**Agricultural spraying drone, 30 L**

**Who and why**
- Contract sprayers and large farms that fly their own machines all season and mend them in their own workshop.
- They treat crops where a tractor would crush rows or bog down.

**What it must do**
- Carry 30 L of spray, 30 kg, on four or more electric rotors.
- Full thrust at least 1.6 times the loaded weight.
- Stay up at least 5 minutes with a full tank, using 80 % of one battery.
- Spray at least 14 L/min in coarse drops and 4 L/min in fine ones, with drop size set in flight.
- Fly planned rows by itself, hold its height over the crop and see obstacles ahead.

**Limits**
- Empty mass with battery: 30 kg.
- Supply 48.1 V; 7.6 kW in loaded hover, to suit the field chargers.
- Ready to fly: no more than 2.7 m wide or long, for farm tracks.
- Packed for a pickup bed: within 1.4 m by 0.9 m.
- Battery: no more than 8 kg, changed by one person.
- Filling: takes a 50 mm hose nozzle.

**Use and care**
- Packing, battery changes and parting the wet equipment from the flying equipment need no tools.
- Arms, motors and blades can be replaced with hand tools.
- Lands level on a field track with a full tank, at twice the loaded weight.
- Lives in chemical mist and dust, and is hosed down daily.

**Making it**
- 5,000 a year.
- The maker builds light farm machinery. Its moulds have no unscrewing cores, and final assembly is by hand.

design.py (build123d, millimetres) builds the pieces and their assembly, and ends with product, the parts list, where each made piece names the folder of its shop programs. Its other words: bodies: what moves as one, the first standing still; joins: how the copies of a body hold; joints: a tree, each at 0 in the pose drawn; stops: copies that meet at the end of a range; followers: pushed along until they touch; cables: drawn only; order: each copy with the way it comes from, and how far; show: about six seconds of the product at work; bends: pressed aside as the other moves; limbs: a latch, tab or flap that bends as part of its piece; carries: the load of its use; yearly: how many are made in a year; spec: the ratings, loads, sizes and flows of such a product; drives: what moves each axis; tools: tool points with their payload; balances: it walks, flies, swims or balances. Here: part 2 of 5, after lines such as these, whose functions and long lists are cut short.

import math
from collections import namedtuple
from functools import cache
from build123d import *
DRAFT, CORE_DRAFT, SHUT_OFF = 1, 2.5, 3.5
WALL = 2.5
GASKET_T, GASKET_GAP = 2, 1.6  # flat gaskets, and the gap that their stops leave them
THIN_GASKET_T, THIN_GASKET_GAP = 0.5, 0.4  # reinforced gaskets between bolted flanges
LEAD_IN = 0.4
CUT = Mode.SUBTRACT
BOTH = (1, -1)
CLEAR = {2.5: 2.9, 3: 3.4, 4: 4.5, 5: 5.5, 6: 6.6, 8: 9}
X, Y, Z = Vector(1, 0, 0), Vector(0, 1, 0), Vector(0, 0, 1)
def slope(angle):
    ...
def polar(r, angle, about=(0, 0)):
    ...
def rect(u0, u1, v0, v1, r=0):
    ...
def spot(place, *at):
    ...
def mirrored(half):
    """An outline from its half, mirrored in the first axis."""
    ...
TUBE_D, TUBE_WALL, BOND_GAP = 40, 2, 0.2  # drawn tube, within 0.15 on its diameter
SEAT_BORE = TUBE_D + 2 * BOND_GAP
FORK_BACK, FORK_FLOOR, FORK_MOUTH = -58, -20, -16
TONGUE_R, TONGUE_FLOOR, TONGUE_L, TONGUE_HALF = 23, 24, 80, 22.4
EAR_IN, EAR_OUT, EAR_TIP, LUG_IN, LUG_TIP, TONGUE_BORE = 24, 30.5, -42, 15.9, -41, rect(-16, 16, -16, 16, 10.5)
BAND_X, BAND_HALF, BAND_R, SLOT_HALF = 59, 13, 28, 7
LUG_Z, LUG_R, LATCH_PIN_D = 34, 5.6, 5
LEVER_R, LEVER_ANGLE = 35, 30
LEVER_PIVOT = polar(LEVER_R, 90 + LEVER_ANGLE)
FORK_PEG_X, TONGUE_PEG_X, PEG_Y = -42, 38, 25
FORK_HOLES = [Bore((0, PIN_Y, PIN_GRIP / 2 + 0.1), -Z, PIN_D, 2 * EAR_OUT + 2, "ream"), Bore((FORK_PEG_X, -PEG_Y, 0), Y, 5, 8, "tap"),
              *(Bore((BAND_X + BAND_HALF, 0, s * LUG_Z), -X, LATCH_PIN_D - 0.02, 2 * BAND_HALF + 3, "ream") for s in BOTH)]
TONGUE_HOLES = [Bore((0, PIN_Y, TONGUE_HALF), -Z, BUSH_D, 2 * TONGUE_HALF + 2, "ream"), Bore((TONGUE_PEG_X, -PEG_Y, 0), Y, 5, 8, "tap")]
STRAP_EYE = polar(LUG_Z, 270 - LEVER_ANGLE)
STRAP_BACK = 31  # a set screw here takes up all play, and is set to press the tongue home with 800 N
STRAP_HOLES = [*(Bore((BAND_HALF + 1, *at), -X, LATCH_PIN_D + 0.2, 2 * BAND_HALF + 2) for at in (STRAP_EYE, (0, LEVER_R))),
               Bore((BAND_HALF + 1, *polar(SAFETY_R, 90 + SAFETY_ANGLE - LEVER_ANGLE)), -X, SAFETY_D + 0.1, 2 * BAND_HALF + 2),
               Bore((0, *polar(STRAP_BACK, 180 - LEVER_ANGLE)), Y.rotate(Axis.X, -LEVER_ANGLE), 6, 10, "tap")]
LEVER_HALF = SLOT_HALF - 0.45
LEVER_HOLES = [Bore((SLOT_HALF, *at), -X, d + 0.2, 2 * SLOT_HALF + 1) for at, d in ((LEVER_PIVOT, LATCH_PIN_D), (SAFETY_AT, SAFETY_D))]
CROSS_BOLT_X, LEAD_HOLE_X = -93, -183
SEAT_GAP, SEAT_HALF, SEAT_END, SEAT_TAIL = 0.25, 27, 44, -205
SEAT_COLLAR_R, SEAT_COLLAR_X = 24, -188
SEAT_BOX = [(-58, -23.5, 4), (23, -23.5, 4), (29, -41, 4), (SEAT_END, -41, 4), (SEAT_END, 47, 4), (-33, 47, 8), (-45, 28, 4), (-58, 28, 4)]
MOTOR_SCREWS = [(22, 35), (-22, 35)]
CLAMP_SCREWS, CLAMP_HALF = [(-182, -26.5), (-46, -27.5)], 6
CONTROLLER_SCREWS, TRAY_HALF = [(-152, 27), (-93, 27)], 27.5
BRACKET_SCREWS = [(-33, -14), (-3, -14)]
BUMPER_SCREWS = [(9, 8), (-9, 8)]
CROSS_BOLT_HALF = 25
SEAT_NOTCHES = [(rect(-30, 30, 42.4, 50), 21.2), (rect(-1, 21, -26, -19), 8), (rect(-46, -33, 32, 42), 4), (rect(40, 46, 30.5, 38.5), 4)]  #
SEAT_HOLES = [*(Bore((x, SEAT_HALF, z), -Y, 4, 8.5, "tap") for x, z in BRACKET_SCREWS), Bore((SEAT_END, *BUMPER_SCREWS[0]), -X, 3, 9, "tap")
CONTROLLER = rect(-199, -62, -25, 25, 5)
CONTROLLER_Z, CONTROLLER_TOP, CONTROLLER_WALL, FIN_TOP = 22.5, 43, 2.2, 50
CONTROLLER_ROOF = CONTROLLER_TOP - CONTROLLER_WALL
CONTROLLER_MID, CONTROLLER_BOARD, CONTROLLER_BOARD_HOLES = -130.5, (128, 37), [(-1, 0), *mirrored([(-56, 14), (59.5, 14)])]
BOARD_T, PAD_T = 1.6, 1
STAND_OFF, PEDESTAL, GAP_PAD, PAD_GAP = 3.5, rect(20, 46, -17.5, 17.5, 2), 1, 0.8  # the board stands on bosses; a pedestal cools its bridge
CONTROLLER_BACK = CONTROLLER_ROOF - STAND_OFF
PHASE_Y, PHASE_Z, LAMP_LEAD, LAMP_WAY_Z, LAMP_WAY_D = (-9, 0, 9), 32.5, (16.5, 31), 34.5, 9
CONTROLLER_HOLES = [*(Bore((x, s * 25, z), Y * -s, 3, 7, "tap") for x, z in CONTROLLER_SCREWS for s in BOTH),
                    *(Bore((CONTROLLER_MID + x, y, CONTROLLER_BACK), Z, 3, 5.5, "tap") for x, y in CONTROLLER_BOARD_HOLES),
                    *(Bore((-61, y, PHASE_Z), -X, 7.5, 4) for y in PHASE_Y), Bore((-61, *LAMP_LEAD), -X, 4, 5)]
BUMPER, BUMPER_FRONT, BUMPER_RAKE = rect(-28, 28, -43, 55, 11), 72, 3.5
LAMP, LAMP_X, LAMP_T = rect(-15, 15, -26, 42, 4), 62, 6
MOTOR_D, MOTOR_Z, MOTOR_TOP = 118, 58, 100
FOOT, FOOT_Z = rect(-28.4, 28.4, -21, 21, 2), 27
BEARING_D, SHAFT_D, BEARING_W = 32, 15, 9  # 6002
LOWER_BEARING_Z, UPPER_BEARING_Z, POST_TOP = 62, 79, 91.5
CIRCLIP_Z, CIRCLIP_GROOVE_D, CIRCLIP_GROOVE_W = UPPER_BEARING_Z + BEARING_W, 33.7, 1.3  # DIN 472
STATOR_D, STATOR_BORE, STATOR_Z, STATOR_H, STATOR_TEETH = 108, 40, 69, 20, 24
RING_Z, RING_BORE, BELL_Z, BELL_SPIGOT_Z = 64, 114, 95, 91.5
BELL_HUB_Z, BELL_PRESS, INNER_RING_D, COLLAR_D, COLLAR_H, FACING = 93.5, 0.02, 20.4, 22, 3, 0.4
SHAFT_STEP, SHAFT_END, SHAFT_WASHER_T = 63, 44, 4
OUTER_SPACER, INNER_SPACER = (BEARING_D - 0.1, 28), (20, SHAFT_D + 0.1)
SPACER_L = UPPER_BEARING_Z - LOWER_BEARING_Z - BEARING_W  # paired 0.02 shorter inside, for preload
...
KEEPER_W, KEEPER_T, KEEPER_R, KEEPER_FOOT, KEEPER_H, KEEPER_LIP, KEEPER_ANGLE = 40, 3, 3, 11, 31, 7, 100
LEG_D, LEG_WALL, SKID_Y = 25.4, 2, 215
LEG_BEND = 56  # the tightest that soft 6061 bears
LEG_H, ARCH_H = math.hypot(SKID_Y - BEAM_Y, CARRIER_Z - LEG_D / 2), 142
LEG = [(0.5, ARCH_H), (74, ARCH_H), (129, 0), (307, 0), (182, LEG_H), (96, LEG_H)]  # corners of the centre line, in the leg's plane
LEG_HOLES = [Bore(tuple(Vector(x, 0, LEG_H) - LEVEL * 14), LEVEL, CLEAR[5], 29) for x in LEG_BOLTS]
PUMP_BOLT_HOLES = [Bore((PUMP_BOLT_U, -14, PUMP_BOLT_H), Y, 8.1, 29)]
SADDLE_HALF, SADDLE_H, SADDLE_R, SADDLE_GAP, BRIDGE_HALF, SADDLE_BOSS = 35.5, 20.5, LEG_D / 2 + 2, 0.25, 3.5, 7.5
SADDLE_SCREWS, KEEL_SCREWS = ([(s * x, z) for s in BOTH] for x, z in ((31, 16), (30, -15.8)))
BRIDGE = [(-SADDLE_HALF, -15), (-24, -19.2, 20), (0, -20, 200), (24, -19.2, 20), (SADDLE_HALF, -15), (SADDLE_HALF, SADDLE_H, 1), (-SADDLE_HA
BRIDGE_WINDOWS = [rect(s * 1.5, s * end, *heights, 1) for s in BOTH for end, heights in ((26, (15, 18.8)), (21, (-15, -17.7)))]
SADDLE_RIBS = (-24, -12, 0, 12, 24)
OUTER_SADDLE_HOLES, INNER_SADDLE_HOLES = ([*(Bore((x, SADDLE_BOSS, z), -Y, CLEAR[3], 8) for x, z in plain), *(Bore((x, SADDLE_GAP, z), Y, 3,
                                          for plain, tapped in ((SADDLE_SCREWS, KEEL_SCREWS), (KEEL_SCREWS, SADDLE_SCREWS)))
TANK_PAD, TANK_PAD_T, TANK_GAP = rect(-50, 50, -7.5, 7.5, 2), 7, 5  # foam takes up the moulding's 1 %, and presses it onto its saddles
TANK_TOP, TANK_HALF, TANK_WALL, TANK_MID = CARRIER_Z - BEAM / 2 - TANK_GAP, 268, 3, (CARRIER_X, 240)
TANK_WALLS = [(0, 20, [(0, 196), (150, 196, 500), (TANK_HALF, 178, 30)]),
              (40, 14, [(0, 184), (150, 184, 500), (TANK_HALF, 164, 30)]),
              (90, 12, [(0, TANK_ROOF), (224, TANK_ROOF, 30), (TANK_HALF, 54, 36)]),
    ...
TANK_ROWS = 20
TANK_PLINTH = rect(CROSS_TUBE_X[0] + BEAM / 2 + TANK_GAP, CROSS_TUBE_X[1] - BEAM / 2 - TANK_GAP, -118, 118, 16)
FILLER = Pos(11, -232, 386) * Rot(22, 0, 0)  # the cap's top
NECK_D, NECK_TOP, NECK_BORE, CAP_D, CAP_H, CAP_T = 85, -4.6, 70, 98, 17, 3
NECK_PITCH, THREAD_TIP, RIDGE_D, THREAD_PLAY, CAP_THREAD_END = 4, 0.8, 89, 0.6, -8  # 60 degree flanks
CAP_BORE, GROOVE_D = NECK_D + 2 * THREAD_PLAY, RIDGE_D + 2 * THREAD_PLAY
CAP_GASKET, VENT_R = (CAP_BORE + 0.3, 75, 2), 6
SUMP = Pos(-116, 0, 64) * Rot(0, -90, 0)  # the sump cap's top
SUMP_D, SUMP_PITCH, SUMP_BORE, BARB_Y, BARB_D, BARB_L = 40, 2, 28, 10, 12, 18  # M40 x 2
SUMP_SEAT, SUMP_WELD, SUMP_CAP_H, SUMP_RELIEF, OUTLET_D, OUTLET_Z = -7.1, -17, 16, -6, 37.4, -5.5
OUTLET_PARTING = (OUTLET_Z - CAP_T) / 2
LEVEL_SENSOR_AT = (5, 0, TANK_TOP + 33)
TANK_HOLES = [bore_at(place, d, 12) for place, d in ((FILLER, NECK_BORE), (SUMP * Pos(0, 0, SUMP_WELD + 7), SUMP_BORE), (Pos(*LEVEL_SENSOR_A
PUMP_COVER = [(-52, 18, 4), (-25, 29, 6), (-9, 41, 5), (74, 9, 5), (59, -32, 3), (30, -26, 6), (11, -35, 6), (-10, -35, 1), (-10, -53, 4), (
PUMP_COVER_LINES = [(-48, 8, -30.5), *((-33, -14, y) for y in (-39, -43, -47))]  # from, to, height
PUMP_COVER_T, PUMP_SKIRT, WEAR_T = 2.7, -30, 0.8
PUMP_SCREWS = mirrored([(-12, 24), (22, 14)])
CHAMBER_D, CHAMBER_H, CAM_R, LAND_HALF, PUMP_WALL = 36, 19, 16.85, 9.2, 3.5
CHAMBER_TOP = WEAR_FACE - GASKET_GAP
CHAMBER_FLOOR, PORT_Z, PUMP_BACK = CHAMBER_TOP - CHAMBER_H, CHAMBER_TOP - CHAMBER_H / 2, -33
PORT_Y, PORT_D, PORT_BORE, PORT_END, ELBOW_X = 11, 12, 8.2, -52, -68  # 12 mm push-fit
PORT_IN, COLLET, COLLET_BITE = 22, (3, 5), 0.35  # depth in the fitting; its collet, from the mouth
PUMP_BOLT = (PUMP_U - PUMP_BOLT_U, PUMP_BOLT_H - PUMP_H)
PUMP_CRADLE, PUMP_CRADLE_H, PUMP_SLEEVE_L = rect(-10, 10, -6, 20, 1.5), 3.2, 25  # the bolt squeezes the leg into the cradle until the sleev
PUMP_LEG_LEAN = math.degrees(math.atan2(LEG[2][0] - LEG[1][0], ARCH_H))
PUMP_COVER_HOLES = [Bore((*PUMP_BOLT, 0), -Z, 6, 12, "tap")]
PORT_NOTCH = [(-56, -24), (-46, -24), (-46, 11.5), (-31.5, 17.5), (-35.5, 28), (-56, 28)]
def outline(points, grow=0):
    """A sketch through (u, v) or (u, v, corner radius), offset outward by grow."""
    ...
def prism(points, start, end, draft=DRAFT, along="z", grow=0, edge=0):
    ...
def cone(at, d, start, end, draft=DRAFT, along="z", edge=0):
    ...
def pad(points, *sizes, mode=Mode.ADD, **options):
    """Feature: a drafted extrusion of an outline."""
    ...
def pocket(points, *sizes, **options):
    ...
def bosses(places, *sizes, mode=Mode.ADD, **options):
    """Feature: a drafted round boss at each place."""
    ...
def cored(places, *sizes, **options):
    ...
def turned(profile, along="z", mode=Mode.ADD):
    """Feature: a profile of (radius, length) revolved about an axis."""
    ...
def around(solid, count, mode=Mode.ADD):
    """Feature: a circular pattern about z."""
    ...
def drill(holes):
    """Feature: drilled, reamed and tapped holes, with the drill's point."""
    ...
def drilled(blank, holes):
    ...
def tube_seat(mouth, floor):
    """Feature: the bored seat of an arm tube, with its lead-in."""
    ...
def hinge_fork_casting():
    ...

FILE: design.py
def make_hinge_fork():
    with BuildPart() as fork:
        add(hinge_fork_casting())
        tube_seat(FORK_BACK, FORK_FLOOR)
        pocket(rect(-15, 60, -EAR_IN, EAR_IN, 5), -43, 0, 0, "y")
        drill(FORK_HOLES)
    return fork.part


def hinge_tongue_casting():
    with BuildPart() as tongue:
        turned([(0, -0.6), (TONGUE_R, 0.2), (TONGUE_R, 73), (25, 73.3, 0.8), (25, TONGUE_L, 1), (0, TONGUE_L)], "x")
        lug = prism([(-11.5, 0), (-10.5, LUG_TIP, 10), (9, LUG_TIP, 11), (22, -20, 20), (38, 0)], -30, 30, 0)
        for s in BOTH:
            add(lug & prism(rect(-20, 40, s * LUG_IN, s * (TONGUE_HALF + 0.95)), 0, -41, along="y"))
        bosses([(TONGUE_PEG_X, 0)], 12, -20, -PEG_Y, 5, "y")
        cored([(0, 0)], SEAT_BORE - 0.7, TONGUE_L, TONGUE_FLOOR + 0.5, 1.3, "x")
        pocket(TONGUE_BORE, TONGUE_FLOOR + 1, -1, 1.5, "x")  # thick where the lugs bend the ring
    return tongue.part


def make_hinge_tongue():
    with BuildPart() as tongue:
        add(hinge_tongue_casting())
        tube_seat(TONGUE_L, TONGUE_FLOOR)
        for s in BOTH:
            pocket(rect(-25, 39, s * TONGUE_HALF, s * (TONGUE_HALF + 12), 5), -45, 0.5, 0, "y")
        drill(TONGUE_HOLES)
    return tongue.part


def lever_slot():
    return prism(rect(-SLOT_HALF, SLOT_HALF, -14, 14), BAND_R, 80, -1.5)


def lock_strap_casting():
    """Its lever ear points along z."""
    with BuildPart() as strap:
        turned([(TONGUE_R, 0), (TONGUE_R + 0.5, -BAND_HALF), (BAND_R - 0.4, -BAND_HALF, 1), (BAND_R - 0.1, -6), (BAND_R + 1.8, -5), (BAND_R + 2, 0),
                (BAND_R + 1.8, 5), (BAND_R - 0.1, 6), (BAND_R - 0.4, BAND_HALF, 1), (TONGUE_R + 0.5, BAND_HALF)], "x")
        add(prism(rect(-0.6, 40, -40, 40), 0, (-15, 15), -1.5, "x").rotate(Axis.X, -LEVER_ANGLE), mode=CUT)
        pad([(-10, 25), (8, 25.5), (13, 35, 4), (12.5, LEVER_R + LUG_R, 3.5), (-5.5, LEVER_R + LUG_R, 5)], 0, (-BAND_HALF + 0.2, BAND_HALF - 0.2), 1.5, "x")
        back = mirrored([(-24.7, 8), (-20.5, 16.5), (-STRAP_BACK, 10, 14)])
        add(prism(back, 0, (-10, 10), 2, "x").rotate(Axis.X, -LEVER_ANGLE))
        add(lever_slot(), mode=CUT)
        bosses([STRAP_EYE], 9.6, 0, (-LEVER_HALF, LEVER_HALF), 2, "x")
        heel = [polar(10, 253, STRAP_EYE), polar(3, 0, STRAP_EYE), polar(26, 232), polar(28, 208), (*polar(37, 228), 3)]
        pad(heel, 0, (-LEVER_HALF + 0.2, LEVER_HALF - 0.2), 2, "x")
        cored([STRAP_EYE, polar(32.6, 230)], 3.6, 0, (-SLOT_HALF, SLOT_HALF), -4, "x")
    return strap.part


def make_lock_strap():
    return drilled(lock_strap_casting(), STRAP_HOLES)


def latch_lever_casting():
    """Drawn about the arm's axis: eye, heel, the hook that shuts 5 degrees past centre on the catch pin, and the finger plate."""
    with BuildPart() as lever:
        pad([(-26.1, 31.1), (-20, 36.5, 4), (-6, 41.5, 8), (7, 41.5, 14), (22, 30.5), (19.5, 26.5), (10, 32, 3), (7, 30, 1), (3.03, 30, 0.8), (2.25, 36.5, 2),
             (-3.5, 36.5, 2), (-4.5, 31.5, 1), (-16, 28)], 0, (-LEVER_HALF + 0.3, LEVER_HALF - 0.3), 2, "x")
        bosses([LEVER_PIVOT], 11, 0, (-LEVER_HALF, LEVER_HALF), 2, "x")
        pad([(12, 38.5, 1), (28, 27, 22), (35.5, 8, 1.5), (31.5, 6.5, 1.5), (24.5, 24, 18), (10.5, 34.5, 1)], 0, (-12, 12), 1.5, "x")
        cored([LEVER_PIVOT], 3.6, 0, (-SLOT_HALF, SLOT_HALF), -4, "x")
    return lever.part


def make_latch_lever():
    return drilled(latch_lever_casting(), LEVER_HOLES)


# ---------------------------------------------------------------- motor seat, speed controller, bumper
@cache
def motor_seat_casting():
    """The left half."""
    with BuildPart() as seat:
        turned([(0, SEAT_TAIL - 0.8), (SEAT_COLLAR_R, SEAT_TAIL), (SEAT_COLLAR_R, SEAT_COLLAR_X - 0.5), (23, SEAT_COLLAR_X), (23, -56), (0, -56)], "x")
        split(bisect_by=Plane((0, SEAT_GAP, 0), z_dir=Y))
        pad(SEAT_BOX, SEAT_GAP, SEAT_HALF, along="y", edge=2.5)
        tray = [(SEAT_TAIL - 1, 9, 3), (-54, 9, 3), (-54, 25, 2)]
        for x, z in reversed(CONTROLLER_SCREWS):
            tray += [(x + 8, 25, 2), (x + 4, z + 5, 3), (x - 4, z + 5, 3), (x - 8, 25, 2)]
        pad([*tray, (SEAT_TAIL - 1, 25, 2)], SEAT_GAP, TRAY_HALF, along="y")
        pad(rect(-46, 40, -5, 21, 3), SEAT_HALF - 1, SEAT_HALF + 1.2, 25, "y")  # stiffening band
        pad(rect(-172, -64, 10.5, 14, 1), TRAY_HALF - 0.5, TRAY_HALF + 1.2, 15, "y")  # rib along the tray
        pocket(SEAT_BOX, 0, SEAT_HALF - WALL, 2, "y", grow=-WALL)
        pocket(rect(-201, -60, 11.5, 40, 1.5), 0, 25, 2, "y")
        pad(rect(-21, -17, -22, 24), SEAT_HALF - 2, SEAT_GAP, 1.5, "y")  # rib round the tube
        bosses(MOTOR_SCREWS, 14, SEAT_HALF - 2, 20.3, 3, "y")
        bosses(BRACKET_SCREWS, 9, SEAT_HALF - 2, 20, 3, "y")
        pad(rect(37, SEAT_END - 1, 4, 12, 1), SEAT_HALF - 2, SEAT_GAP, 1.5, "y")
        bosses([(CROSS_BOLT_X, 0)], 13, 18, CROSS_BOLT_HALF, 3, "y")
        for x, z in CLAMP_SCREWS:
            pad([(x - 5, -21), (x - 4, z - 4, 3), (x + 4, z - 4, 3), (x + 5, -21)], SEAT_GAP, CLAMP_HALF, 2, "y")
        cored([(0, 0)], TUBE_D, SEAT_TAIL - 3, 0.5, 0, "x")
        pocket(FOOT, MOTOR_Z, FOOT_Z - 1)
        for notch, depth in SEAT_NOTCHES:
            pocket(notch, 0, depth, SHUT_OFF, "y")
        cored(MOTOR_SCREWS, 7.2, SEAT_HALF, 18, 2, "y")
        cored(CLAMP_SCREWS, 3.8, CLAMP_HALF, 0, 2, "y")
        cored(CONTROLLER_SCREWS, 3.6, TRAY_HALF, 24, 2, "y")
        cored([(CROSS_BOLT_X, 0)], 5.7, CROSS_BOLT_HALF, 18, 2, "y")
    return seat.part


@cache
def make_motor_seat_left():
    return drilled(motor_seat_casting(), SEAT_HOLES)


def make_motor_seat_right():
    return mirror(make_motor_seat_left(), Plane.XZ)


def controller_housing_casting():
    with BuildPart() as housing:
        pad(CONTROLLER, CONTROLLER_Z, CONTROLLER_TOP, 1.2, edge=1)
        pocket(CONTROLLER, CONTROLLER_Z, CONTROLLER_ROOF, CORE_DRAFT, grow=-2, edge=1)
        for k in range(-3, 4):
            fin = prism([(-178, 42), (-176, FIN_TOP, 1), (-76, FIN_TOP, 2), (-64, 42)], 7.4 * k - 2, 7.4 * k + 2, 0, "y")
            add(fin & prism(rect(-190, -50, 7.4 * k - 1.2, 7.4 * k + 1.2), 42, FIN_TOP + 1, 3.5))
        posts = [(CONTROLLER_MID + x, y) for x, y in CONTROLLER_BOARD_HOLES]
        bosses(posts, 7.5, 42, CONTROLLER_TOP + 2.6, 3.5)
        bosses(posts, 7, CONTROLLER_ROOF + 0.5, CONTROLLER_BACK, 5)
        add(Pos(CONTROLLER_MID, 0, 0) * prism(PEDESTAL, CONTROLLER_BACK + PAD_GAP, CONTROLLER_ROOF + 0.5, -10))
        for x, _ in CONTROLLER_SCREWS:
            for s in BOTH:
                pad(rect(x - 4.5, x + 4.5, s * 19, s * 24.2, 1), CONTROLLER_ROOF + 0.5, CONTROLLER_Z + 1.5, CORE_DRAFT)
    return housing.part


def make_controller_housing():
    return drilled(controller_housing_casting(), CONTROLLER_HOLES)


def make_controller_lid():
    with BuildPart() as lid:
        pad(CONTROLLER, CONTROLLER_Z, CONTROLLER_Z - 1.8, 2)
        pad(CONTROLLER, CONTROLLER_Z, CONTROLLER_Z + 1.2, 5, grow=-2.2)
        pocket(CONTROLLER, CONTROLLER_Z + 1.2, CONTROLLER_Z, 5, grow=-3.6)
        cored([(LEAD_HOLE_X, 0)], 22, CONTROLLER_Z - 2, CONTROLLER_Z + 1, 2)
    return lid.part


def bare_board(size, holes, hole_d=3.2, thickness=BOARD_T):
    with BuildPart() as board:
        with BuildSketch():
            RectangleRounded(*size, 3)
            with Locations(*holes):
                Circle(hole_d / 2, mode=CUT)
        extrude(amount=thickness)
    return board.part


def make_controller_board():
    return bare_board(CONTROLLER_BOARD, CONTROLLER_BOARD_HOLES)


def make_bumper():
    with BuildPart() as bumper:
        pad(BUMPER, SEAT_END, BUMPER_FRONT + 6, 2, "x")
        split(bisect_by=Plane((BUMPER_FRONT, 0, 6), z_dir=(-1, 0, slope(BUMPER_RAKE))))
        fillet(bumper.faces().sort_by(Axis.X)[-1].edges(), 5)
        pocket(BUMPER, SEAT_END, LAMP_X - 3, 2, "x", grow=-3, edge=2)
        pocket(LAMP, LAMP_X, BUMPER_FRONT + 6, -12, "x", grow=2.5)
        pocket(rect(-21, 21, -39, -32.5, 3), LAMP_X - 5, LAMP_X + 4, 3, "x")
        pocket(rect(-19, 19, 48, 51.3, 1), LAMP_X - 5, LAMP_X + 6, 3, "x")
        bosses(BUMPER_SCREWS, 9, LAMP_X - 2, SEAT_END, along="x")
        cored(BUMPER_SCREWS, 3.8, SEAT_END, LAMP_X + 1, 0.6, "x")
        cored([(0, LAMP_WAY_Z)], 7, SEAT_END, LAMP_X + 1, 0.6, "x")
    return bumper.part


# ---------------------------------------------------------------- motor and propeller
def vents(top, bottom):
    """Feature: six cooling windows between spokes."""
    around(prism(mirrored([(27, 11, 3), (47, 22, 4), (53, 8, 12)]), top, bottom, 5), 6, CUT)


def motor_base_casting():
    r = MOTOR_D / 2
    with BuildPart() as base:
        turned([(13.4, MOTOR_Z), (r, MOTOR_Z), (r - 0.2, 63), (r - 2.3, 63), (r - 2.6, 61), (23, 61, 1), (22.4, STATOR_Z + 0.5), (20.9, STATOR_Z + 0.5),
                (20.4, POST_TOP), (15.6, POST_TOP), (14.6, LOWER_BEARING_Z + 0.5), (13.8, LOWER_BEARING_Z + 0.5)])
        vents(62, MOTOR_Z - 1)
        pad(FOOT, MOTOR_Z, FOOT_Z)
        pocket(rect(-16.2, 16.2, -18.2, 18.2, 2), FOOT_Z, MOTOR_Z, 1.3)
        for s in BOTH:
            pocket(rect(s * 11, s * 25.6, -12.7, 12.7, 1.5), FOOT_Z, MOTOR_Z, 1.3)
    return base.part


def make_motor_base():
    bore, seat = BEARING_D / 2, STATOR_BORE / 2 - 0.02
    with BuildPart() as base:
        add(motor_base_casting())
        turned([(0, LOWER_BEARING_Z), (bore, LOWER_BEARING_Z), (bore, POST_TOP - 0.5), (bore + 0.5, POST_TOP), (seat - 0.5, POST_TOP), (seat, POST_TOP - 0.5),
                (seat, STATOR_Z), (25, STATOR_Z), (25, 95), (0, 95)], mode=CUT)
        cored([(0, 0)], CIRCLIP_GROOVE_D, CIRCLIP_Z, CIRCLIP_Z + CIRCLIP_GROOVE_W, 0)
        drill(MOTOR_BASE_HOLES)
    return base.part


def motor_bell_casting():
    r, seat, nose = MOTOR_D / 2, MOTOR_TOP + FACING, CIRCLIP_Z - FACING
    with BuildPart() as bell:
        turned([(6.5, seat), (HUB_D / 2, seat), (HUB_D / 2 + 0.5, MOTOR_TOP), (r - 0.2, MOTOR_TOP, 1.2), (r, BELL_Z - 0.4), (57.5, BELL_Z - 0.4), (57.3, BELL_SPIGOT_Z),
                (55.2, BELL_SPIGOT_Z), (54.7, 97, 0.8), (23, 97, 1), (22, BELL_HUB_Z), (12, BELL_HUB_Z, 1), (INNER_RING_D / 2 - 0.2, nose), (7.15, nose)])
        vents(MOTOR_TOP + 1, 96)
    return bell.part


def make_motor_bell():
    spigot, bore = RING_BORE / 2 - 0.02, SHAFT_D / 2
    with BuildPart() as bell:
        add(motor_bell_casting())
        turned([(spigot - 0.4, BELL_SPIGOT_Z), (spigot, BELL_SPIGOT_Z + 0.4), (spigot, BELL_Z), (62, BELL_Z), (62, BELL_SPIGOT_Z)], mode=CUT)
        turned([(0, CIRCLIP_Z - 1), (13, CIRCLIP_Z - 1), (13, CIRCLIP_Z), (bore + LEAD_IN, CIRCLIP_Z), (bore, CIRCLIP_Z + LEAD_IN), (bore, MOTOR_TOP),
                (26, MOTOR_TOP), (26, MOTOR_TOP + 1), (0, MOTOR_TOP + 1)], mode=CUT)
        drill(BELL_HOLES)
    return bell.part


def shaft_profile():
    """From the threaded end: M10, bearing seat, press seat in the bell, collar."""
    seat, press, collar = SHAFT_D / 2, (SHAFT_D + BELL_PRESS) / 2, COLLAR_D / 2 - 0.02
    return [(4, SHAFT_END), (5, SHAFT_END + 1), (5, SHAFT_STEP), (seat - 0.4, SHAFT_STEP), (seat, SHAFT_STEP + 0.4), (seat, CIRCLIP_Z),
            (press, CIRCLIP_Z + 1), (press, MOTOR_TOP), (collar, MOTOR_TOP), (collar, MOTOR_TOP + COLLAR_H)]


def make_motor_shaft():
    with BuildPart() as shaft:
        turned([(0, SHAFT_END), *shaft_profile(), (0, MOTOR_TOP + COLLAR_H)])
        turned(rect(3.9, 6, SHAFT_STEP - 3, SHAFT_STEP), mode=CUT)  # thread relief
    return shaft.part


def make_bearing_spacer():
    return ring(*OUTER_SPACER, SPACER_L)


def make_inner_spacer():
    return ring(*INNER_SPACER, SPACER_L)


def propeller_hub_forging():
    with BuildPart() as hub:
        bosses([(0, 0)], HUB_D + 1, HUB_PARTING, (-FORGING_STOCK, CAP_Z - 0.2), 3, edge=1.5)
        pad(HUB_EARS, HUB_PARTING, (EAR_Z, EAR_Z + EAR_T), 5)
        fillet(hub.edges(Select.NEW), 2)
        cored([(0, 0)], HUB_BORE - 2 * FORGING_STOCK, CAP_Z, HUB_FLOOR + FORGING_STOCK, 5, edge=3)
    return hub.part


def make_propeller_hub():
    pilot = COLLAR_D / 2
    with BuildPart() as hub:
        add(propeller_hub_forging())
        cored([(0, 0)], HUB_BORE, CAP_Z, HUB_FLOOR, 0)
        turned([(0, -2), (HUB_D, -2), (HUB_D, 0), (pilot + LEAD_IN, 0), (pilot, LEAD_IN), (pilot, HUB_FLOOR + 1), (0, HUB_FLOOR + 1)], mode=CUT)
        drill(HUB_HOLES)
    return hub.part


def hub_cap_forging():
    with BuildPart() as cap:
        pad(HUB_EARS, 0, EAR_T, 4, edge=1.5)
        turned([(0, 0), (HUB_D / 2, 0), (HUB_D / 2 - 0.5, 7.6, 3), (11, 12.5, 20), (0, 12.5)])
        turned([(0, 0), (HUB_D / 2 - 4, 0), (HUB_D / 2 - 5, 5.2, 3), (10, 9, 16), (0, 9)], mode=CUT)
    return cap.part


def make_hub_cap():
    return drilled(hub_cap_forging(), HUB_CAP_HOLES)


def aerofoil(x, lead, trail, land, thickness, camber, angle):
    sides = []
    for s in BOTH:
        points = []
        for t in (0, 0.06, 0.18, 0.35, 0.55, 0.78, 1):
            y = lead + (trail - lead) * t
            full = 2.6 * math.sqrt(t) * (1 - t)
            points.append(Vector(x, y, y * slope(angle) + 4 * camber * t * (1 - t) + s * (land + (thickness - land) * full) / 2))
        sides.append(points)
    top, under = sides
    steps = [0, 0.1, 0.22, 0.38, 0.57, 0.79, 1]
    return Face(Wire([Edge.make_spline(top, parameters=steps), Edge.make_line(top[-1], under[-1]), Edge.make_spline(under, parameters=steps), Edge.make_line(under[0], top[0])]))


@cache
def make_blade_ccw():
    with BuildPart() as blade:
        loft([aerofoil(*row) for row in BLADE_ROWS])
        pad(mirrored([(-ROOT_R, ROOT_R, ROOT_R - 0.5), (BLADE_ROWS[0][0], ROOT_R)]), -ROOT_T / 2, ROOT_T / 2, 0)
        cored([(0, 0)], BLADE_SLEEVE_D + 0.2, 0, (-ROOT_T / 2, ROOT_T / 2), -0.6)
        for s in BOTH:
            turned(rect(ROOT_GROOVE_R - ROOT_GROOVE / 2, ROOT_GROOVE_R + ROOT_GROOVE / 2, s * ROOT_WEB / 2, s * ROOT_T), mode=CUT)
            for start, y in ROOT_FLUTES:
                floor = [(x, y * slope(angle) + camber + s * ROOT_WEB / 2) for x, *_, camber, angle in BLADE_ROWS[:3]]
                pocket([(start, s * ROOT_T), (start, s * ROOT_WEB / 2), *floor, (floor[-1][0], s * ROOT_T)], y - ROOT_GROOVE / 2, y + ROOT_GROOVE / 2, 0, "y")
    return blade.part


def make_blade_cw():
    return mirror(make_blade_ccw(), Plane.XZ)


# ---------------------------------------------------------------- centre frame and covers
def centre_frame_casting():
    thick_walls = prism(FRAME, FRAME_Z, DECK_Z) - prism(FRAME, FRAME_Z, DECK_Z, 1.2, grow=0.5 - PAD_WALL)
    with BuildPart() as room:
        pad(FRAME, FRAME_Z, CEILING, 1.2, grow=-FRAME_WALL)
        for arm in ARMS:  # thick corner faces, and thick walls from them to the belly screws
            add(thick_walls & (arm.place * prism(rect(-70, 70, -60, 60), arm.root - 20, arm.root + 5, 0, "x")), mode=CUT)
            add(arm.place * prism(rect(-40, 40, -50, 50), arm.root - PAD_WALL, arm.root + 5, 0, "x"), mode=CUT)
        for place in (HOLDER_SCREWS + NOSE_SCREWS + [place for s in BOTH for place in latch_screws(s) + panel_screws(s)])[::2]:  # ribs behind the tapped holes
            pocket([(*tuple(spot(place, u, 0, v))[:2], r) for u, v, r in rect(-4.5, 4.5, -5.5, 2, 1)], FRAME_Z, DECK_Z, -1.2)
        for foot, inward, screws in PILLARS:
            pillar = Pos(*foot) * Rot(0, 0, inward) * prism(rect(-2, PILLAR_T, screws[0] - 5.5, screws[-1] + 5.5, 3), FRAME_Z, DECK_Z, -1.1)
            add([pillar, pillar.mirror(Plane.XZ)], mode=CUT)
    with BuildPart() as frame:
        pad(FRAME, FRAME_Z, DECK_Z, edge=1.5)
        add(room.part, mode=CUT)
        add([place * prism(FLUTE, 0.2, -FLUTE_DEPTH, 15) for place in FLUTES], mode=CUT)
        for rib in (rect(-16.5, -13.5, -114, 114), rect(96, 99, -134, 134), rect(-90, 180, 66, 69), rect(-90, 180, -69, -66)):
            pad(rib, CEILING + 0.5, CEILING - 14, 2)
        bosses([(POWER_BOARD_AT[0] + x, y) for x, y in POWER_BOARD_HOLES], 8.4, CEILING + 0.5, POWER_BOARD_AT[2], 2)
        bosses(COVER_DECK_SCREWS + RADIO_SCREWS + mirrored([(SOCKET_X, SOCKET_SCREW_Y)]), 9, CEILING + 0.5, CEILING - 4, 4)
    return frame.part


def make_centre_frame():
    return drilled(centre_frame_casting(), FRAME_HOLES)

def belly_cover_casting():
    under = BELLY_Z - WALL
    with BuildPart() as cover:
        pad(FRAME, BELLY_Z, under, grow=-0.1)
        bosses(POSTS, POST_TOP_D - 2 * POST_WALL - 0.4, under, under - 10, POST_DRAFT, edge=2)  # cones that locate the carrier
        cored(POSTS, POST_TOP_D - 2 * POST_WALL - 4.6, BELLY_Z, under - 7.5, POST_DRAFT)
        for rib in (*(rect(x - 1.2, x + 1.2, -88, 88) for x in (-10, 50, 110)), *(rect(-40, 150, y - 1.2, y + 1.2) for y in (-40, 40))):
            pad(rib, BELLY_Z, BELLY_Z + 6, 4)
        cored(HOSE_WAYS, HOSE_WAY_D + 0.2, BELLY_Z, under, 4)
    return cover.part


def belly_gasket_bore():
    corners_only = outline([p[:2] for p in FRAME], -BELLY_GASKET_W)
    return [(*tuple(edge @ 0)[:2], 5) for edge in corners_only.outer_wire().order_edges()]


def flange_gasket(outer, bore, screws, hole_d):
    with BuildPart() as gasket:
        pad(outer, 0, THIN_GASKET_T, 0)
        pocket(bore, 0, THIN_GASKET_T, 0)
        cored(screws, hole_d, 0, THIN_GASKET_T, 0)
    return gasket.part


def make_belly_gasket():
    return flange_gasket(FRAME, belly_gasket_bore(), BELLY_SCREWS, CLEAR[5])


def make_belly_cover():
    return drilled(belly_cover_casting(), BELLY_HOLES)


@cache
def side_panel_moulding():
    with BuildPart() as crease:
        pad(FRAME, FRAME_Z, DECK_Z, grow=WALL + 1.2)
        add([prism(rect(a, b, 448, 451, 1), 110, 200, 0.5, "y") for a, b in ((-72, -20), (50, 102))], mode=Mode.INTERSECT)
    with BuildPart() as panel:
        pad(FRAME, FRAME_Z, DECK_Z, grow=WALL)
        pad(PANEL, 110, 200, 0.6, "y", mode=Mode.INTERSECT)
        add(crease.part)
        pocket(FRAME, FRAME_Z, DECK_Z)
    return panel.part


@cache
def make_side_panel_left():
    return drilled(side_panel_moulding(), PANEL_HOLES)


def make_side_panel_right():
    return mirror(make_side_panel_left(), Plane.XZ)


def make_handle():
    with BuildPart() as handle:
        pad(HANDLE, 0, (-HANDLE_HALF, HANDLE_HALF), 0.6, "y")
        for s in BOTH:
            pocket(HANDLE, s * HANDLE_HALF, s * 1.2, 1.5, "y", grow=-3.5, edge=1.2)
        for s in BOTH:
            pad(rect(s * HANDLE_FOOT - 2.2, s * HANDLE_FOOT + 2.2, 2, 22), 0, (-HANDLE_HALF + 1, HANDLE_HALF - 1), 2, "y")
        bosses([(s * HANDLE_FOOT, 0) for s in BOTH], 10, 2, 21, 0, edge=3)
        cored([(s * HANDLE_FOOT, 0) for s in BOTH], 3.4, -1, 18, 0.5)
    return handle.part


def make_spray_box():
    floor = DECK_Z + WALL
    posts = [(SPRAY_BOARD_AT[0] + x, y) for x, y in SPRAY_BOARD_HOLES]
    with BuildPart() as box:
        pad(SPRAY_BOX, SPRAY_RIM, DECK_Z, 2)
        pocket(SPRAY_BOX, SPRAY_RIM, floor, 2, grow=-WALL, edge=1)
        bosses(SPRAY_BOX_SCREWS, 9.5, floor - 0.5, SPRAY_BOX_Z)
        bosses(posts, 6.5, floor - 0.5, SPRAY_BOARD_AT[2])
        cored(SPRAY_BOX_SCREWS, 5, SPRAY_BOX_Z, DECK_Z, 0.6)
        cored(posts, 2.3, SPRAY_BOARD_AT[2], floor - 0.5, 0)
        cored([SPRAY_WAY], 22, DECK_Z, floor + 1, 0)
    return box.part


def make_spray_box_gasket():
    with BuildPart() as gasket:
        pad(SPRAY_BOX, 0, GASKET_T, 0)
        pocket(SPRAY_GASKET_BORE, 0, GASKET_T, 0)
    return gasket.part


def spray_box_lid_casting():
    with BuildPart() as lid:
        pad(SPRAY_BOX, SPRAY_BOX_Z, SPRAY_LID_TOP, 3, edge=9)
        pocket(SPRAY_BOX, SPRAY_BOX_Z, SPRAY_LID_TOP - 2, 3, grow=-2, edge=7)
        bosses(SPRAY_BOX_SCREWS, 9, SPRAY_LID_TOP - 1.5, SPRAY_BOX_Z, 1.5)
    return lid.part


def make_spray_box_lid():
    return drilled(spray_box_lid_casting(), SPRAY_LID_HOLES)


def make_power_board():
    with BuildPart() as board:
        add(bare_board(POWER_BOARD, POWER_BOARD_HOLES, thickness=POWER_BOARD_T))
        cored(POWER_BOARD_WAYS, POWER_BOARD_WAY_D, 0, POWER_BOARD_T, 0)
    return board.part


def make_spray_board():
    return bare_board(SPRAY_BOARD, SPRAY_BOARD_HOLES)


def make_flight_board():
    return bare_board(FLIGHT_BOARD, FLIGHT_BOARD_HOLES)


# ---------------------------------------------------------------- nose
def nose_housing_moulding():
    with BuildPart() as nose:
        pad(NOSE, DECK_Z, NOSE_Z, edge=4)
        pocket(NOSE, DECK_Z, NOSE_Z + WALL, grow=-WALL, edge=1.5)
        bosses(COVER_NOSE_SCREWS, 17, NOSE_Z + 1, DECK_Z, 2.5)
        fillet(nose.edges(Select.NEW), WALL / 2)
        cored(COVER_NOSE_SCREWS, 12.4, NOSE_Z, DECK_Z - 11, 2.5, edge=1)
        cored(COVER_NOSE_SCREWS, 3.3, DECK_Z, DECK_Z - 12, 0)
        cored(DAMPERS + CAMERA_SCREWS, CLEAR[3], NOSE_Z, NOSE_Z + WALL, 0)
        cored([CAMERA_WAY], 12, NOSE_Z, NOSE_Z + WALL, 0)
    return nose.part


def make_nose_housing():
    return drilled(nose_housing_moulding(), NOSE_HOLES)


def blended(side, front, r, wall=0):
    """The convex body with this side view and this half front view, all edges rounded to r; with wall, the room inside it."""
    with BuildPart() as body:
        pad(side, -400, 400, 0, "y", grow=-r)
        pad([*front, *((-y, z) for y, z in reversed(front))], -400, 400, 0, "x", grow=-r, mode=Mode.INTERSECT)
        offset(amount=r - wall)
    return body.part


def make_nose_cover():
    wells = COVER_DECK_SCREWS + COVER_NOSE_SCREWS
    with BuildPart() as room:
        add(blended(COVER_SIDE, COVER_FRONT, COVER_R, WALL))
        add(blended(COVER_SIDE, COVER_FRONT, COVER_R, WALL - COVER_STEP) & prism(COVER_CHEEK, -80, 80, 0, "y", grow=-1.5))
        cored(wells, 13, DECK_Z - 1, DECK_Z + 50, -DRAFT)
    with BuildPart() as cover:
        add(blended(COVER_SIDE, COVER_FRONT, COVER_R))
        add(blended(COVER_SIDE, COVER_FRONT, COVER_R, -COVER_STEP) & prism(COVER_CHEEK, -80, 80, 0, "y"))
        add(room.part, mode=CUT)
        split(bisect_by=Plane.XY.offset(DECK_Z))
        pad(COVER_GATE_LAND, DECK_Z, DECK_Z + WALL)
        cored(wells, 10.9, DECK_Z + 50, DECK_Z + WALL, edge=0.8)
        cored(wells, CLEAR[4], DECK_Z, DECK_Z + WALL, 0)
    return cover.part


def computer_case_casting():
    with BuildPart() as case:
        pad(COMPUTER, COMPUTER_H, 0, 1.2)
        pocket(COMPUTER, COMPUTER_H, 2, 2, grow=-1.8, edge=1)
        bosses(COMPUTER_SCREWS, 8, 1, COMPUTER_H, 2)
        bosses(FLIGHT_BOARD_HOLES, 7, 1, FLIGHT_BOARD_Z, 4)
    return case.part


def make_computer_case():
    return drilled(computer_case_casting(), COMPUTER_HOLES)


def make_computer_lid():
    with BuildPart() as lid:
        pad(COMPUTER, 0, WALL, 4)
        for k in range(-3, 4):
            pad(rect(-15, 15, 8 * k - 1.2, 8 * k + 1.2, 1), 2, 8, 4)
        for s in BOTH:
            add(Pos(s * LID_SLOT_X, 0, 0) * prism(LID_SLOT, WALL, 0, 4), mode=CUT)
        cored(COMPUTER_SCREWS, 3.7, WALL, 0, 4)
    return lid.part


def make_computer_gasket():
    return flange_gasket(COMPUTER, COMPUTER_GASKET_BORE, COMPUTER_SCREWS, CLEAR[3])


@cache
def make_radar_bracket():
    """The right one, lying flat; its x and y are the aircraft's x and z. An open strut carries the bar, and by three fins the radar's cheek."""
    screws = BRACKET_NOSE_SCREWS + FRONT_RADAR_SCREWS + TERRAIN_RADAR_SCREWS
    with BuildPart() as bracket:
        pad(RADAR_STRUT, 0, STRUT_T, 3)
        pocket(RADAR_WINDOW, 0, STRUT_T, -10)
        add([prism(fin, 0, CHEEK_T - 2.5, 2) for fin in RADAR_FINS])
        for shell, high in ((RADAR_CHEEK, CHEEK_T), (RADAR_BAR, BAR_T)):
            pad(shell, 0, high, 2, edge=2)
            pocket([(u, v, r + 1.5) for u, v, r in shell], 0, high - WALL, 2, grow=-WALL, edge=1.2)
        bosses(screws[2:], WELL_D + 4.6, CHEEK_T - 1, 0, 2)
        bosses(TERRAIN_RADAR_SCREWS, WELL_D + 4.6, CHEEK_T - 1, BAR_T - 1, -2)
        cored(screws[2:], WELL_D, BRACKET_T, BAR_T, -2)
        cored(screws[:2], WELL_D, BRACKET_T, STRUT_T, -10)
        cored(screws, CLEAR[4], 0, BRACKET_T, 0)
    return bracket.part


def make_radar_bracket_left():
    return mirror(make_radar_bracket(), Plane.XY)


# ---------------------------------------------------------------- battery
def battery_holder_moulding():
    low = 350
    with BuildPart() as ribs:
        pad(HOLDER, HOLDER_TOP, low, grow=2)
        add([prism(side, -90, 90, 0, "y") for side in ([(-164, 450), (-106, 450), (-107, 366), (-120, 366), (-163, 420)], [(-270, 450), (-257, 450), (-259, 370), (-270, 370)])],
            mode=Mode.INTERSECT)
        pocket(rect(-280, -260, -69, 69), low, HOLDER_TOP + 1)
    with BuildPart() as holder:
        pad(HOLDER, HOLDER_TOP, low)
        add(ribs.part)
        pocket([(*point, 7)[:3] for point in HOLDER], HOLDER_TOP, low, grow=-HOLDER_WALL)
        for s in BOTH:  # guides
            for x in (BATTERY_AT[0] - 38, BATTERY_AT[0] + 38):
                pad(rect(x - 2.3, x + 2.3, s * (CASE_HALF_W + 0.3), s * 78), low, HOLDER_TOP, 0.6)
            pad(rect(-264, BATTERY_AT[0] - CASE_HALF_L + 0.3, s * 40 - 2.3, s * 40 + 2.3), low, HOLDER_TOP, 0.6)
        pocket(HOLDER_HEM, -100, 100, 0, "y")
    return holder.part


def make_battery_holder():
    return drilled(battery_holder_moulding(), HOLDER_HOLES)


def battery_latch_moulding():
    """z = 0 lies on the holder's inner wall; y runs up from the upper screw; a channel keeps each nut from turning."""
    barb = BATTERY_AT[2] + CATCH_Z - BATTERY_LATCH_Z + 0.3
    with BuildPart() as latch:
        pad([(-13.4, 0), (barb + 27, 0, 1), (barb + 27, -2.6, 1), (barb + 11, -2.6), (barb + 1, -5.6), (barb, -5.6), (barb, -2.6), (8, -2.6), (5, -4.4),
             *((y + u, z) for y in LATCH_BOLTS for u, z in ((2.8, -4.4), (2.8, -LATCH_WEB), (-2.8, -LATCH_WEB), (-2.8, -4.4))), (-13.4, -4.4, 1)], 0, (-9, 9), 0.6, "x")
    return latch.part


def make_battery_latch():
    return drilled(battery_latch_moulding(), BATTERY_LATCH_HOLES)


def battery_case_moulding():
    rest = HOLDER_TOP - BATTERY_AT[2]
    with BuildPart() as case:
        pad(CASE, 0, CASE_HALF_W, along="y", edge=4)
        pocket(CASE, 0, CASE_HALF_W - WALL, along="y", grow=-WALL, edge=1.5)
        for s in BOTH:
            x = s * HEAD_SCREWS[0][0]
            pad(rect(x - 3.15, x + 3.15, CASE_H - 14, CASE_H - 1.6), CASE_HALF_W - 2, 40, 0.6, "y")
            pad(rect(s * 26, s * 50, rest, rest + 4, 1), CASE_HALF_W - 1, CASE_HALF_W + 7, along="y")  # lugs that rest on the holder
            pocket([(s * (u + CORNER_PAD_AT[0]), v + CORNER_PAD_AT[1], r) for u, v, r in CORNER_PAD], CASE_HALF_W, CASE_HALF_W - PAD_T, 5, "y", grow=0.4)
        add(prism(CASE, 0, 1.6, 3, "y", grow=-1.2) & prism(rect(-90, 0, -5, CASE_H - 12), 0, 2, 0, "y"), mode=CUT)  # rebate and tongue of the welded seam
        add((prism(CASE, 0, -1.4, 3, "y", grow=-1.3) - prism(CASE, 0, -1.4, 0, "y", grow=-WALL)) & prism(rect(0.5, 90, -5, CASE_H - 12.5), 0, -2, 0, "y"))
        pocket(LEAD_NOTCH, 0, 24, SHUT_OFF, "y")
        pad(rect(-12, 12, CATCH_Z - 4, CATCH_Z, 1), CASE_HALF_W - 1, CASE_HALF_W + 3, along="y")
        add([prism(rect(x - w / 2, x + w / 2, z - 4, z + 4), CASE_HALF_W + 0.5, CASE_HALF_W - 3, 3, "y")
             for across, w, rows in VENT_COLUMNS for x, z in ((-across, VENT_TOP - k * VENT_PITCH) for k in range(rows))], mode=CUT)
        add([prism(rect(x - GRID_GROOVE, x + GRID_GROOVE, GRID_Z[0] - 2, GRID_Z[-1] + 2), CASE_HALF_W + 0.1, CASE_HALF_W - 0.7, 10, "y") for x in GRID_X], mode=CUT)
        add([prism(rect(GRID_X[0], GRID_X[-1], z - GRID_GROOVE, z + GRID_GROOVE), CASE_HALF_W + 0.1, CASE_HALF_W - 0.7, 10, "y") for z in GRID_Z], mode=CUT)
    return case.part


def make_battery_case():
    return drilled(battery_case_moulding(), CASE_HOLES)


def case_body():
    return prism(CASE, 0, (-CASE_HALF_W, CASE_HALF_W), along="y")


def head_recess(s):
    return prism(HEAD_RECESS, s * (HEAD[0][1] - 2), s * 110, -3, "y")


def make_battery_head():
    rim, well, grips = CASE_H - 1.5, rect(-48, 48, -38, 38, 10), [(s * GRIP_X, 0) for s in BOTH]
    with BuildPart() as head:
        pad(HEAD, rim, HEAD_TOP, 3, edge=3)
        for s in BOTH:
            add([prism(rect(x - 1.6, x + 1.6, s * 61, s * (HEAD[0][1] + 1)), rim, HEAD_TOP - 4, 2) for x in HEAD_RIBS])
            add(head_recess(s), mode=CUT)
        pocket([(u, v, max(r, 5.5)) for u, v, r in HEAD], rim, HEAD_TOP - WALL, 3, grow=-WALL, edge=WALL / 2)
        pad(well, HEAD_TOP - 1, CASE_H + 0.5, 3, grow=WALL)
        fillet(head.edges(Select.NEW), WALL / 2)
        pocket(well, HEAD_TOP, CASE_H + 0.5 + WALL, 3, edge=2)
        bosses(HEAD_SCREWS, 12.6, HEAD_TOP - 1, rim)
        bosses(grips, 8, HEAD_TOP - 1, HEAD_TOP - 13)
        cored(HEAD_SCREWS, 8.4, HEAD_TOP, CASE_H + 2)
        cored(HEAD_SCREWS, 3.2, CASE_H + 2, rim, 0)
        cored(grips, 2.8, HEAD_TOP, HEAD_TOP - 11, 0)
        cored([BUTTON_AT], BUTTON_D + 0.2, HEAD_TOP, HEAD_TOP - WALL, 0)
        add(case_body(), mode=CUT)
    return head.part


def make_battery_grip():
    top = [(-66, 4), (-48, 4, 30), (0, 9, 200), (48, 4, 30), (66, 4)]
    with BuildPart() as grip:
        pad([*top, *((p[0], p[1] - 4, *p[2:]) for p in reversed(top))], -14, 14, 0, "y")
        pad(rect(-65, 65, -12, 12, 6), 0, 10, 2, mode=Mode.INTERSECT)
        cored([(s * GRIP_X, 0) for s in BOTH], 3.8, 0, 5, 0)
    return grip.part


def make_corner_pad():
    with BuildPart() as corner:
        pad(CORNER_PAD, 0, PAD_T, 0)
    return corner.part


def make_cell_sleeve():
    with BuildPart() as sleeve:
        with BuildSketch():
            RectangleRounded(*SLEEVE[:2], 5)
            RectangleRounded(SLEEVE[0] - 2 * SLEEVE_WALL, SLEEVE[1] - 2 * SLEEVE_WALL, 5 - SLEEVE_WALL, mode=CUT)
        extrude(amount=SLEEVE[2])
    return sleeve.part


def make_cell_tray():
    """Shuts the foot of the sleeve; its rim and ribs stand on the drafted floor of the case."""
    under, (x, y) = TRAY_Z - WALL, (size / 2 - SLEEVE_WALL - WALL for size in SLEEVE[:2])
    walls = [-x - 0.9, *CELL_X[1::2], x + 0.9]
    with BuildPart() as tray:
        pad(SLEEVE_BORE, TRAY_Z, 2, 0.6, grow=-0.1)
        for start, end in zip(walls, walls[1:]):
            pocket(rect(start + 0.9, end - 0.9, -y, y, 1.5), 2, under, edge=WALL / 2)
        pad(CASE, 0, (-CASE_HALF_W, CASE_HALF_W), along="y", grow=-WALL, mode=Mode.INTERSECT)
    return tray.part


# ---------------------------------------------------------------- carrier and landing legs
def box_tube(half, holes):
    with BuildPart() as tube:
        with BuildSketch(Plane.YZ):
            RectangleRounded(BEAM, BEAM, BEAM_R)
            RectangleRounded(BEAM - 2 * BEAM_WALL, BEAM - 2 * BEAM_WALL, BEAM_R - BEAM_WALL, mode=CUT)
        extrude(amount=half, both=True)
        drill(holes)
    return tube.part


def make_carrier_beam():
    return box_tube(BEAM_HALF, BEAM_HOLES)


def make_cross_tube():
    return box_tube(CROSS_HALF, CROSS_TUBE_HOLES)


def make_carrier_post():
    with BuildPart() as post:
        bosses([(0, 0)], POST_TOP_D, POST_H, 0, POST_DRAFT, edge=1.5)
        cored([(0, 0)], POST_TOP_D - 2 * POST_WALL, POST_H, POST_WALL, POST_DRAFT, edge=1.5)
        cored([(0, 0)], 5.2, 0, POST_WALL, 0)
    return post.part


def make_latch_keeper():
    """Stands along z, with its lip bent toward -y."""
    centre = (-KEEPER_R, KEEPER_H)
    arcs = [[polar(r, a, centre) for a in (0, KEEPER_ANGLE / 2, KEEPER_ANGLE)] for r in (KEEPER_R, KEEPER_R + KEEPER_T)]
    tips = [polar(KEEPER_LIP, KEEPER_ANGLE + 90, arc[2]) for arc in arcs]
    with BuildPart() as keeper:
        with BuildSketch(Plane.YZ):
            with BuildLine():
                for arc in arcs:
                    ThreePointArc(*arc)
                Polyline(arcs[0][2], *tips, arcs[1][2])
                Polyline(arcs[0][0], (0, -KEEPER_FOOT), (KEEPER_T, -KEEPER_FOOT), arcs[1][0])
            make_face()
        extrude(amount=KEEPER_W / 2, both=True)
        cored([(x, 0) for x in KEEPER_BOLTS], CLEAR[5], 0, KEEPER_T, 0, "y")
    return keeper.part


@cache
def make_front_leg_right():
    """Half a landing loop."""
    with BuildPart() as leg:
        with BuildLine(Plane.XZ) as path:
            FilletPolyline(*LEG, radius=LEG_BEND)
        with BuildSketch(Plane((LEG[0][0], 0, ARCH_H), z_dir=X)):
            Circle(LEG_D / 2)
            Circle(LEG_D / 2 - LEG_WALL, mode=CUT)
        sweep(path=path.line)
        drill(LEG_HOLES)
    return leg.part


def make_front_leg_left():
    return mirror(make_front_leg_right(), Plane.XZ)


@cache
def make_landing_leg_a():
    """The rear left half, which carries a pump."""
    return drilled(make_front_leg_right(), PUMP_BOLT_HOLES)


def make_landing_leg_b():
    return mirror(make_landing_leg_a(), Plane.XZ)


@cache
def saddle_casting():
    """A ribbed half shell on the +y side, between an open bridge and an open keel."""
    ribs = [point for x in SADDLE_RIBS for point in ((SADDLE_R, x - 1.8), (SADDLE_R + 1, x - 1), (SADDLE_R + 1, x + 1), (SADDLE_R, x + 1.8))]
    with BuildPart() as saddle:
        turned([(0, -40), (SADDLE_R, -40), *ribs, (SADDLE_R, 40), (0, 40)], "x")
        pad(rect(-40, 40, -25, 25), 0, BRIDGE_HALF, 0, "y")
        pad(BRIDGE, SADDLE_GAP, 20, 1.5, "y", mode=Mode.INTERSECT)
        bosses(SADDLE_SCREWS + KEEL_SCREWS, 7.4, SADDLE_GAP, SADDLE_BOSS, 2, "y")
        add([prism(window, SADDLE_GAP, 12, -3, "y") for window in BRIDGE_WINDOWS], mode=CUT)
        cored([(0, 0)], LEG_D, -40, 40, 0, "x")
    return saddle.part


def make_tank_saddle():
    return drilled(saddle_casting(), OUTER_SADDLE_HOLES)


def make_saddle_back():
    return drilled(saddle_casting(), INNER_SADDLE_HOLES)


# ---------------------------------------------------------------- tank
def neck_thread(wall_d, crest_d, first, last):
    """The turns of a right-handed ridge round a wall, rising from the height first to last."""
    r, root, tip = crest_d / 2, wall_d / 2 - 0.3, THREAD_TIP
    foot = tip / 2 + (r - root) * slope(30)
    section = Plane.XZ * outline([(root, foot), (r, tip / 2), (r + tip * slope(CORE_DRAFT), -tip / 2), (root, -foot)])
    return [Pos(0, 0, z) * Solid.sweep(section, Edge.make_helix(NECK_PITCH, min(NECK_PITCH, last - z), r), is_frenet=True) for z in range(first, last, NECK_PITCH)]


def wall_distances(profile, wall):
    """How far one wall stands from the tank's middle in each row; with wall, its inner face."""
    face = outline([(-20, -50), (-20, profile[0][1]), *profile[1:], (TANK_HALF, -50)], -wall)
    return [max(v.Y for v in face.intersect(Edge.make_line((y, -40), (y, 300))).vertices()) for y in tank_rows(wall)]


def tank_rows(wall):
    """They close up toward the flat flank, and the last lies just inside it."""
    return [(TANK_HALF - wall - 0.1) * math.sin(math.pi / 2 * k / TANK_ROWS * 0.97) / math.sin(math.pi / 2 * 0.97) for k in range(TANK_ROWS + 1)]


def tank_section(y, distances, wall):
    """The side view at y: straight walls, joined by blends that shorten where a wall does."""
    lines = [(math.radians(facing), far) for (facing, *_), far in zip(TANK_WALLS, distances)]
    tips = [Vector(TANK_MID[0] + (p * math.sin(b) - q * math.sin(a)) / math.sin(b - a), y, TANK_MID[1] + (q * math.cos(a) - p * math.cos(b)) / math.sin(b - a))
            for (a, p), (b, q) in zip(lines, lines[1:] + lines[:1])]
    blends = []
    for k, (tip, (_, reach, _)) in enumerate(zip(tips, TANK_WALLS)):
        start, end = (tip + side.normalized() / math.hypot(1 / (1.5 * reach - wall / 2), 2.2 / side.length) for side in (tips[k - 1] - tip, tips[(k + 1) % len(tips)] - tip))
        blends.append((start, tip, end))
    return Wire([edge for blend, following in zip(blends, blends[1:] + blends[:1]) for edge in (Edge.make_bezier(*blend), Edge.make_line(blend[2], following[0]))])


def tank_skin(wall):
    rows = list(zip(tank_rows(wall), zip(*(wall_distances(profile, wall) for *_, profile in TANK_WALLS))))
    return Solid.make_loft([tank_section(s * y, distances, wall) for s, half in ((-1, rows[:0:-1]), (1, rows)) for y, distances in half])


@cache
def tank_body(wall=0):
    with BuildPart() as body:
        add(tank_skin(wall))
        pad(TANK_PLINTH, TANK_TOP - 8, LEVEL_SENSOR_AT[2] - wall, 0, grow=-wall, edge=10 - wall)
        fillet(body.edges(Select.NEW), 2 + wall)
        add(FILLER * cone((0, 0), NECK_D - 2 * wall, -95, NECK_TOP - wall, 0, edge=2.5))
        fillet(body.edges(Select.NEW), 5 + wall)
        add(SUMP * cone((0, 0), SUMP_D - 2 * wall, -80, SUMP_WELD - wall, 0, edge=2.5))
        fillet(body.edges(Select.NEW), 1 + wall)
        if not wall:
            add([FILLER * turn for turn in neck_thread(NECK_D, RIDGE_D, -CAP_H, 2 * NECK_PITCH - CAP_H)])
    return body.part


def make_tank():
    with BuildPart() as tank:
        add(tank_body())
        add(tank_body(TANK_WALL), mode=CUT)
        drill(TANK_HOLES)
    return tank.part


def filler_cap_moulding():
    """The mouth is chamfered to the thread's root."""
    r, bore, mouth = CAP_D / 2, CAP_BORE / 2, GROOVE_D / 2
    with BuildPart() as cap:
        turned([(VENT_R, 0), (r - 2, 0, 2), (r - 1.6, -CAP_H), (mouth + 0.15, -CAP_H), (bore + 0.15, mouth - bore - CAP_H), (bore, -CAP_T), (VENT_R, -CAP_T)])
        around(prism(rect(r - 3.5, r, -7, 7, 1.5), -CAP_H, -1.5, 2), 10)
    return cap.part


def make_filler_cap():
    with BuildPart() as cap:
        add(filler_cap_moulding())
        add(neck_thread(CAP_BORE, GROOVE_D, -CAP_H - NECK_PITCH, CAP_THREAD_END), mode=CUT)
    return cap.part


def make_sump_neck():
    with BuildPart() as neck:
        turned([(SUMP_BORE / 2, SUMP_WELD), (SUMP_D / 2, SUMP_WELD), (SUMP_D / 2, SUMP_SEAT - 1), (SUMP_D / 2 - 1, SUMP_SEAT), (SUMP_BORE / 2, SUMP_SEAT)])
    return neck.part


def make_sump_outlet():
    barbs = mirrored([(0, BARB_Y)])
    with BuildPart() as outlet:
        bosses([(0, 0)], OUTLET_D, OUTLET_PARTING, (OUTLET_Z, -CAP_T))
        bosses(barbs, BARB_D + 0.4, -CAP_T, BARB_L, 0.6)
        cored(barbs, PORT_BORE, OUTLET_Z, BARB_L, 0.6)
    return outlet.part


def sump_cap_moulding():
    """A ring nut that draws the outlet onto the strainer's washer."""
    r, mouth = SUMP_D / 2, BARB_Y + BARB_D / 2 + 0.5
    with BuildPart() as cap:
        turned([(mouth, 0), (r + 2.8, 0, 1.5), (r + 3, -SUMP_CAP_H), (r - 1.2, -SUMP_CAP_H), (r - 1.35, -CAP_T), (mouth, -CAP_T)])
        around(prism(rect(r + 1, r + 4.2, -2, 2, 1), -SUMP_CAP_H, -2, 2), 12)
    return cap.part


def make_sump_cap():
    with BuildPart() as cap:
        add(sump_cap_moulding())
        cored([(0, 0)], SUMP_D, -SUMP_CAP_H, SUMP_RELIEF, 0)
        cored([(0, 0)], SUMP_D + 0.3, SUMP_RELIEF, -CAP_T, 0)
    return cap.part


def make_tank_pad():
    with BuildPart() as strip:
        pad(TANK_PAD, 0, TANK_PAD_T, 0)
    return strip.part


def make_cap_gasket():
    return ring(*CAP_GASKET)


# ---------------------------------------------------------------- pumps
@cache
def pump_cover_casting():
    with BuildPart() as cradle:
        pad(PUMP_CRADLE, -1, PUMP_CRADLE_H, 3)
        cored([(0, LEG_D / 2)], LEG_D, -30, 30, 0, "y")
        pocket(rect(-4, 4, -30, 30), -0.5, PUMP_CRADLE_H, -10)
    with BuildPart() as cover:
        pad(PUMP_COVER, PUMP_SKIRT, 0, 1.2, edge=2)
        add(Pos(*PUMP_BOLT) * Rot(0, 0, -PUMP_LEG_LEAN) * cradle.part)
        add([prism(rect(start, end, y - 0.9, y + 0.9), 0, -0.6, 15) for start, end, y in PUMP_COVER_LINES], mode=CUT)
        pocket(PUMP_COVER, PUMP_SKIRT, -PUMP_COVER_T, 2, grow=-1.6)
        pocket(PORT_NOTCH, PUMP_SKIRT - 1, -PUMP_COVER_T, SHUT_OFF)
        bosses([PUMP_BOLT], 10.5, -2, -9, 3)
        cored(PUMP_SCREWS, 4.9, 0, -PUMP_COVER_T, 3)
    return cover.part


@cache
def make_pump_cover_right():
    return drilled(pump_cover_casting(), PUMP_COVER_HOLES)


def make_pump_cover_left():
    return mirror(make_pump_cover_right(), Plane.XZ)


def collet_ring(at, d, mouth, inward, play=0):
    """The collet of a push-fit socket along x; with play, the groove that it bites into."""
    start, end = mouth + inward * (COLLET[0] - play), mouth + inward * (COLLET[1] + play)
    return cone(at, d + 1, start, end, 0, "x") - cone(at, d - 2 * COLLET_BITE, start, end, 0, "x")

def port_cores():
    land = prism(rect(-LAND_HALF, LAND_HALF, CHAMBER_FLOOR, CHAMBER_TOP), -20, -6, -0.6, "x")
    return [cone((s * PORT_Y, PORT_Z), PORT_BORE + 0.4, PORT_END, -7, 0.6, "x") - land for s in BOTH]
